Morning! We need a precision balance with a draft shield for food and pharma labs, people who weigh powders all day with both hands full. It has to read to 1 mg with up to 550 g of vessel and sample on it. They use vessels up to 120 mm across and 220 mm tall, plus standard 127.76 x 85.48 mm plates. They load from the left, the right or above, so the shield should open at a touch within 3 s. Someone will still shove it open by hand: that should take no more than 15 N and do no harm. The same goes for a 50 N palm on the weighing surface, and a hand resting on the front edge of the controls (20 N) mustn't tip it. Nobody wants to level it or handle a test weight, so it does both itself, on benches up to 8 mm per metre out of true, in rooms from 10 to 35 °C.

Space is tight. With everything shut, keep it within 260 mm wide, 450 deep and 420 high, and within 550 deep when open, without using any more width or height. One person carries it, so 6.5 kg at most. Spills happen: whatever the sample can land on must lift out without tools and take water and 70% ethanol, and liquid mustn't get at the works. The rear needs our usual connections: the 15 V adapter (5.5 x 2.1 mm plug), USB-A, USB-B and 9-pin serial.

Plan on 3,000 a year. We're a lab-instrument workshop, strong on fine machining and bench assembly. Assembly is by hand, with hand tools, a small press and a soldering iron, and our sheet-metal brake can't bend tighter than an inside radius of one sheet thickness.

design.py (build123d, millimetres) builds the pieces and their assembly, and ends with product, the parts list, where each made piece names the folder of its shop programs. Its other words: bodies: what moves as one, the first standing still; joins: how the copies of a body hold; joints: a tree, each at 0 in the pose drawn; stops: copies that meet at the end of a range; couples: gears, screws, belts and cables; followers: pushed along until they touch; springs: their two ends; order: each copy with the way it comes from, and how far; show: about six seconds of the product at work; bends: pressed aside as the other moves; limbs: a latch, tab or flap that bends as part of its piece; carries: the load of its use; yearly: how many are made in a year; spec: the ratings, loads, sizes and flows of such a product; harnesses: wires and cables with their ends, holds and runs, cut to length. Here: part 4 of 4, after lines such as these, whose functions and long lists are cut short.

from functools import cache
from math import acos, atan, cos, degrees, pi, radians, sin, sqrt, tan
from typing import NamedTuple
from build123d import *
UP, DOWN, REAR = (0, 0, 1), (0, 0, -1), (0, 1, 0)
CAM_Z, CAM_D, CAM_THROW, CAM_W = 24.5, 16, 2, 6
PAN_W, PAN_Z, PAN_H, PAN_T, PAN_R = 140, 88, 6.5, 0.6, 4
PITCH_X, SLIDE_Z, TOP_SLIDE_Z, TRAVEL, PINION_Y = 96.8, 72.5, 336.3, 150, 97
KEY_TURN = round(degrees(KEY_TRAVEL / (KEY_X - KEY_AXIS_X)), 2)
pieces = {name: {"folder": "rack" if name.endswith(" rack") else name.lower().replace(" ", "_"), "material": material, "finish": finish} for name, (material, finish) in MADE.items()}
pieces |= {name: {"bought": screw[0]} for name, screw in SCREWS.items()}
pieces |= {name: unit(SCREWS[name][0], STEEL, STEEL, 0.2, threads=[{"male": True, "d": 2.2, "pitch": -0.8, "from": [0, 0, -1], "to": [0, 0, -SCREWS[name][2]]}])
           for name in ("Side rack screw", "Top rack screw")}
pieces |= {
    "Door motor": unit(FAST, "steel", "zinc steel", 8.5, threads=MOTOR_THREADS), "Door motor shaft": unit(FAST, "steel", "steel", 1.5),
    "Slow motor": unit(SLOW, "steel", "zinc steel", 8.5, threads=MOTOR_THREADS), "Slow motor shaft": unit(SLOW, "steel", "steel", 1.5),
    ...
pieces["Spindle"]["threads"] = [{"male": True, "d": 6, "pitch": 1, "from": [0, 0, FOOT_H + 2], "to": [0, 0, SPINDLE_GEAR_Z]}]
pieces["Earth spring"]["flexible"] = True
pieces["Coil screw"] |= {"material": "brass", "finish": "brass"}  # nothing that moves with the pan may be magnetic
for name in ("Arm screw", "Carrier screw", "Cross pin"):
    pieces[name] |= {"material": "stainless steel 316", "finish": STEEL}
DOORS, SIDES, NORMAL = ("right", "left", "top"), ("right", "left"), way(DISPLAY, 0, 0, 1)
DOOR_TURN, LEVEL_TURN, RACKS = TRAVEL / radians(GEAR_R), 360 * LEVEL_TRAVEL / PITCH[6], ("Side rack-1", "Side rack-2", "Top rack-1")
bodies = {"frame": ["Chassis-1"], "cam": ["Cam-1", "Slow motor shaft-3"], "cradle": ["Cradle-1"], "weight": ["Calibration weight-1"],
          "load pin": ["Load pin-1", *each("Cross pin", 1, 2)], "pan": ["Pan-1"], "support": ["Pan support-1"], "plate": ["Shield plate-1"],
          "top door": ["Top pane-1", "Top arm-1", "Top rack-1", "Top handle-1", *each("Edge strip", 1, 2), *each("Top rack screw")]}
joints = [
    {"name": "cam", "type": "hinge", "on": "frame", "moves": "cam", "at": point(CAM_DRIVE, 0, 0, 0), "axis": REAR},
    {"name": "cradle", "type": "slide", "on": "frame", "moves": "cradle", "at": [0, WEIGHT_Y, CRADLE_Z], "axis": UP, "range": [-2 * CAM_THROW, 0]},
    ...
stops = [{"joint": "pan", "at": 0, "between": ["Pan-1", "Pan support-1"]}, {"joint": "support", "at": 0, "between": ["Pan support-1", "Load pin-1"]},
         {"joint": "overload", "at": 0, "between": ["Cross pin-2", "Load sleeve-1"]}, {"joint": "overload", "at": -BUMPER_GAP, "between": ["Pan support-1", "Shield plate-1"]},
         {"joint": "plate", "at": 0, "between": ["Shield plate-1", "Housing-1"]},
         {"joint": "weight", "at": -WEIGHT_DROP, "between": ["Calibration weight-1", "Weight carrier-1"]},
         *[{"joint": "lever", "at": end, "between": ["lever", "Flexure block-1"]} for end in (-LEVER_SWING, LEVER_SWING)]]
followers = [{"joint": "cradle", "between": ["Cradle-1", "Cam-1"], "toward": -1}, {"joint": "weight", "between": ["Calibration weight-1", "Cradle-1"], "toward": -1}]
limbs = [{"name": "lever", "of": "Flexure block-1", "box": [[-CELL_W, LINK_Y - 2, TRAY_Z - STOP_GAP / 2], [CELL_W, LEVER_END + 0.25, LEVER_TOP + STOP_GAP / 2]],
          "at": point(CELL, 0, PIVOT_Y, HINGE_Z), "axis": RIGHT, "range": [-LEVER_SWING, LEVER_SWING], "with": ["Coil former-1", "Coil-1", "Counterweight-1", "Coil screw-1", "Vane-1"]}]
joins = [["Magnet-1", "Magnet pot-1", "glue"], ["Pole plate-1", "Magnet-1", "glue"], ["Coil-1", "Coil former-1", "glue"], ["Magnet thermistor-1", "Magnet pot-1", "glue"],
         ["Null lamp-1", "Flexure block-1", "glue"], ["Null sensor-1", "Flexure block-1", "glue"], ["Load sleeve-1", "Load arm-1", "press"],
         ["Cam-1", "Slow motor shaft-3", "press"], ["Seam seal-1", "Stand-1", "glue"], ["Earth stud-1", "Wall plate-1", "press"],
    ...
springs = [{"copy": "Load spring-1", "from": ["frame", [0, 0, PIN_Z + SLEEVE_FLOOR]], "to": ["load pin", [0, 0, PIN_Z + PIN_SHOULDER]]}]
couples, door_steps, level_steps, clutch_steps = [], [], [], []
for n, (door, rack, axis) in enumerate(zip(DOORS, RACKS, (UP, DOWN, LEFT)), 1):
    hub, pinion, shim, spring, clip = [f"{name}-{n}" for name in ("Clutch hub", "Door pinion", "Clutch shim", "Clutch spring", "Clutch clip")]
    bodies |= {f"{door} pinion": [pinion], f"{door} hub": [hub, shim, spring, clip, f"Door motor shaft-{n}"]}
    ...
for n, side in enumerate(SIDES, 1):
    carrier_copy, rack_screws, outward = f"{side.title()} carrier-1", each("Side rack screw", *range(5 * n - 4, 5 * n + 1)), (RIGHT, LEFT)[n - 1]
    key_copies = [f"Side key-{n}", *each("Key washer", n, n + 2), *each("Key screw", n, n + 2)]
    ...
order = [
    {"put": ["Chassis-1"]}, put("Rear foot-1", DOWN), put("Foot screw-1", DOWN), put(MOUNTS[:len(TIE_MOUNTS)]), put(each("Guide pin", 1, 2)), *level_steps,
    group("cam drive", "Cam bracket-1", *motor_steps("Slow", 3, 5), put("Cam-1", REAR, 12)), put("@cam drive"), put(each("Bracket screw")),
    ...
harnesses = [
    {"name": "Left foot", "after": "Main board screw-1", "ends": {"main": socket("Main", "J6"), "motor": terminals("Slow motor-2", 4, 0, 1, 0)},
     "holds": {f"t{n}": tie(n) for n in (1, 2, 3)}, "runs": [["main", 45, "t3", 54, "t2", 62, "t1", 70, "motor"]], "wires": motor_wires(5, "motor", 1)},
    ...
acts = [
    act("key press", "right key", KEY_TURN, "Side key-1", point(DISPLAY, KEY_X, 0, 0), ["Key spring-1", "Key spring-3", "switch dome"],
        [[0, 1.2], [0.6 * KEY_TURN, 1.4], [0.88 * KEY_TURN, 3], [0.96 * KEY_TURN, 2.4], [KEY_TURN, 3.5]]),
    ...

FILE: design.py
spec = {"size": [394, 236, 363], "grams": 5900, "volts": 15, "watts": 7, "range_c": [5, 40], "wetted": ["Pan-1", "Shield plate-1"], "meets": ["water", "ethanol"],
        "loads": [{"on": "Pan-1", "newtons": 6.1, "way": DOWN, "at": [PAN_W / 4, PAN_W / 4, PAN_Z]}], "acts": acts,
        "work": [{"drive": "right pinion", "by": "motor", "out": "right door", "travel": TRAVEL, "newtons": 2.1, "rated": 30},
                 {"drive": "top pinion", "by": "motor", "out": "top door", "travel": TRAVEL, "newtons": 2.1, "rated": 30},
                 {"drive": "right level", "by": "motor", "out": "right foot", "travel": 2 * LEVEL_TURN, "newtons": 60, "rated": 100},
                 {"drive": "cam", "by": "motor", "out": "cradle", "travel": 2 * CAM_THROW, "newtons": 2.1, "rated": 100}]}

DOOR_JOINTS = [f"{door} {part}" for door in DOORS for part in ("clutch", "pinion")]  # under the motor they turn as one
product = {
    "name": "Precision balance with draft shield, 620 g", "yearly": 3000, "pieces": pieces, "bodies": bodies, "joins": joins, "joints": joints, "stops": stops,
    "couples": couples, "followers": followers, "limbs": limbs, "springs": springs, "bends": [["Earth spring-1", "Shield plate-1"], ["Seam seal-1", "Housing-1"]], "order": order, "harnesses": harnesses, "spec": spec,
    "carries": [{"on": ["Pan-1"], "newtons": 6.1}],
    "show": [{"light": True, "seconds": 0.3}, {"move": {"right key": KEY_TURN}, "seconds": 0.3}, {"move": {"right key": 0, **dict.fromkeys(DOOR_JOINTS, DOOR_TURN)}, "seconds": 2},
             {"move": dict.fromkeys(DOOR_JOINTS, 0), "seconds": 2}, {"move": {"cam": 360}, "seconds": 1.5}]}
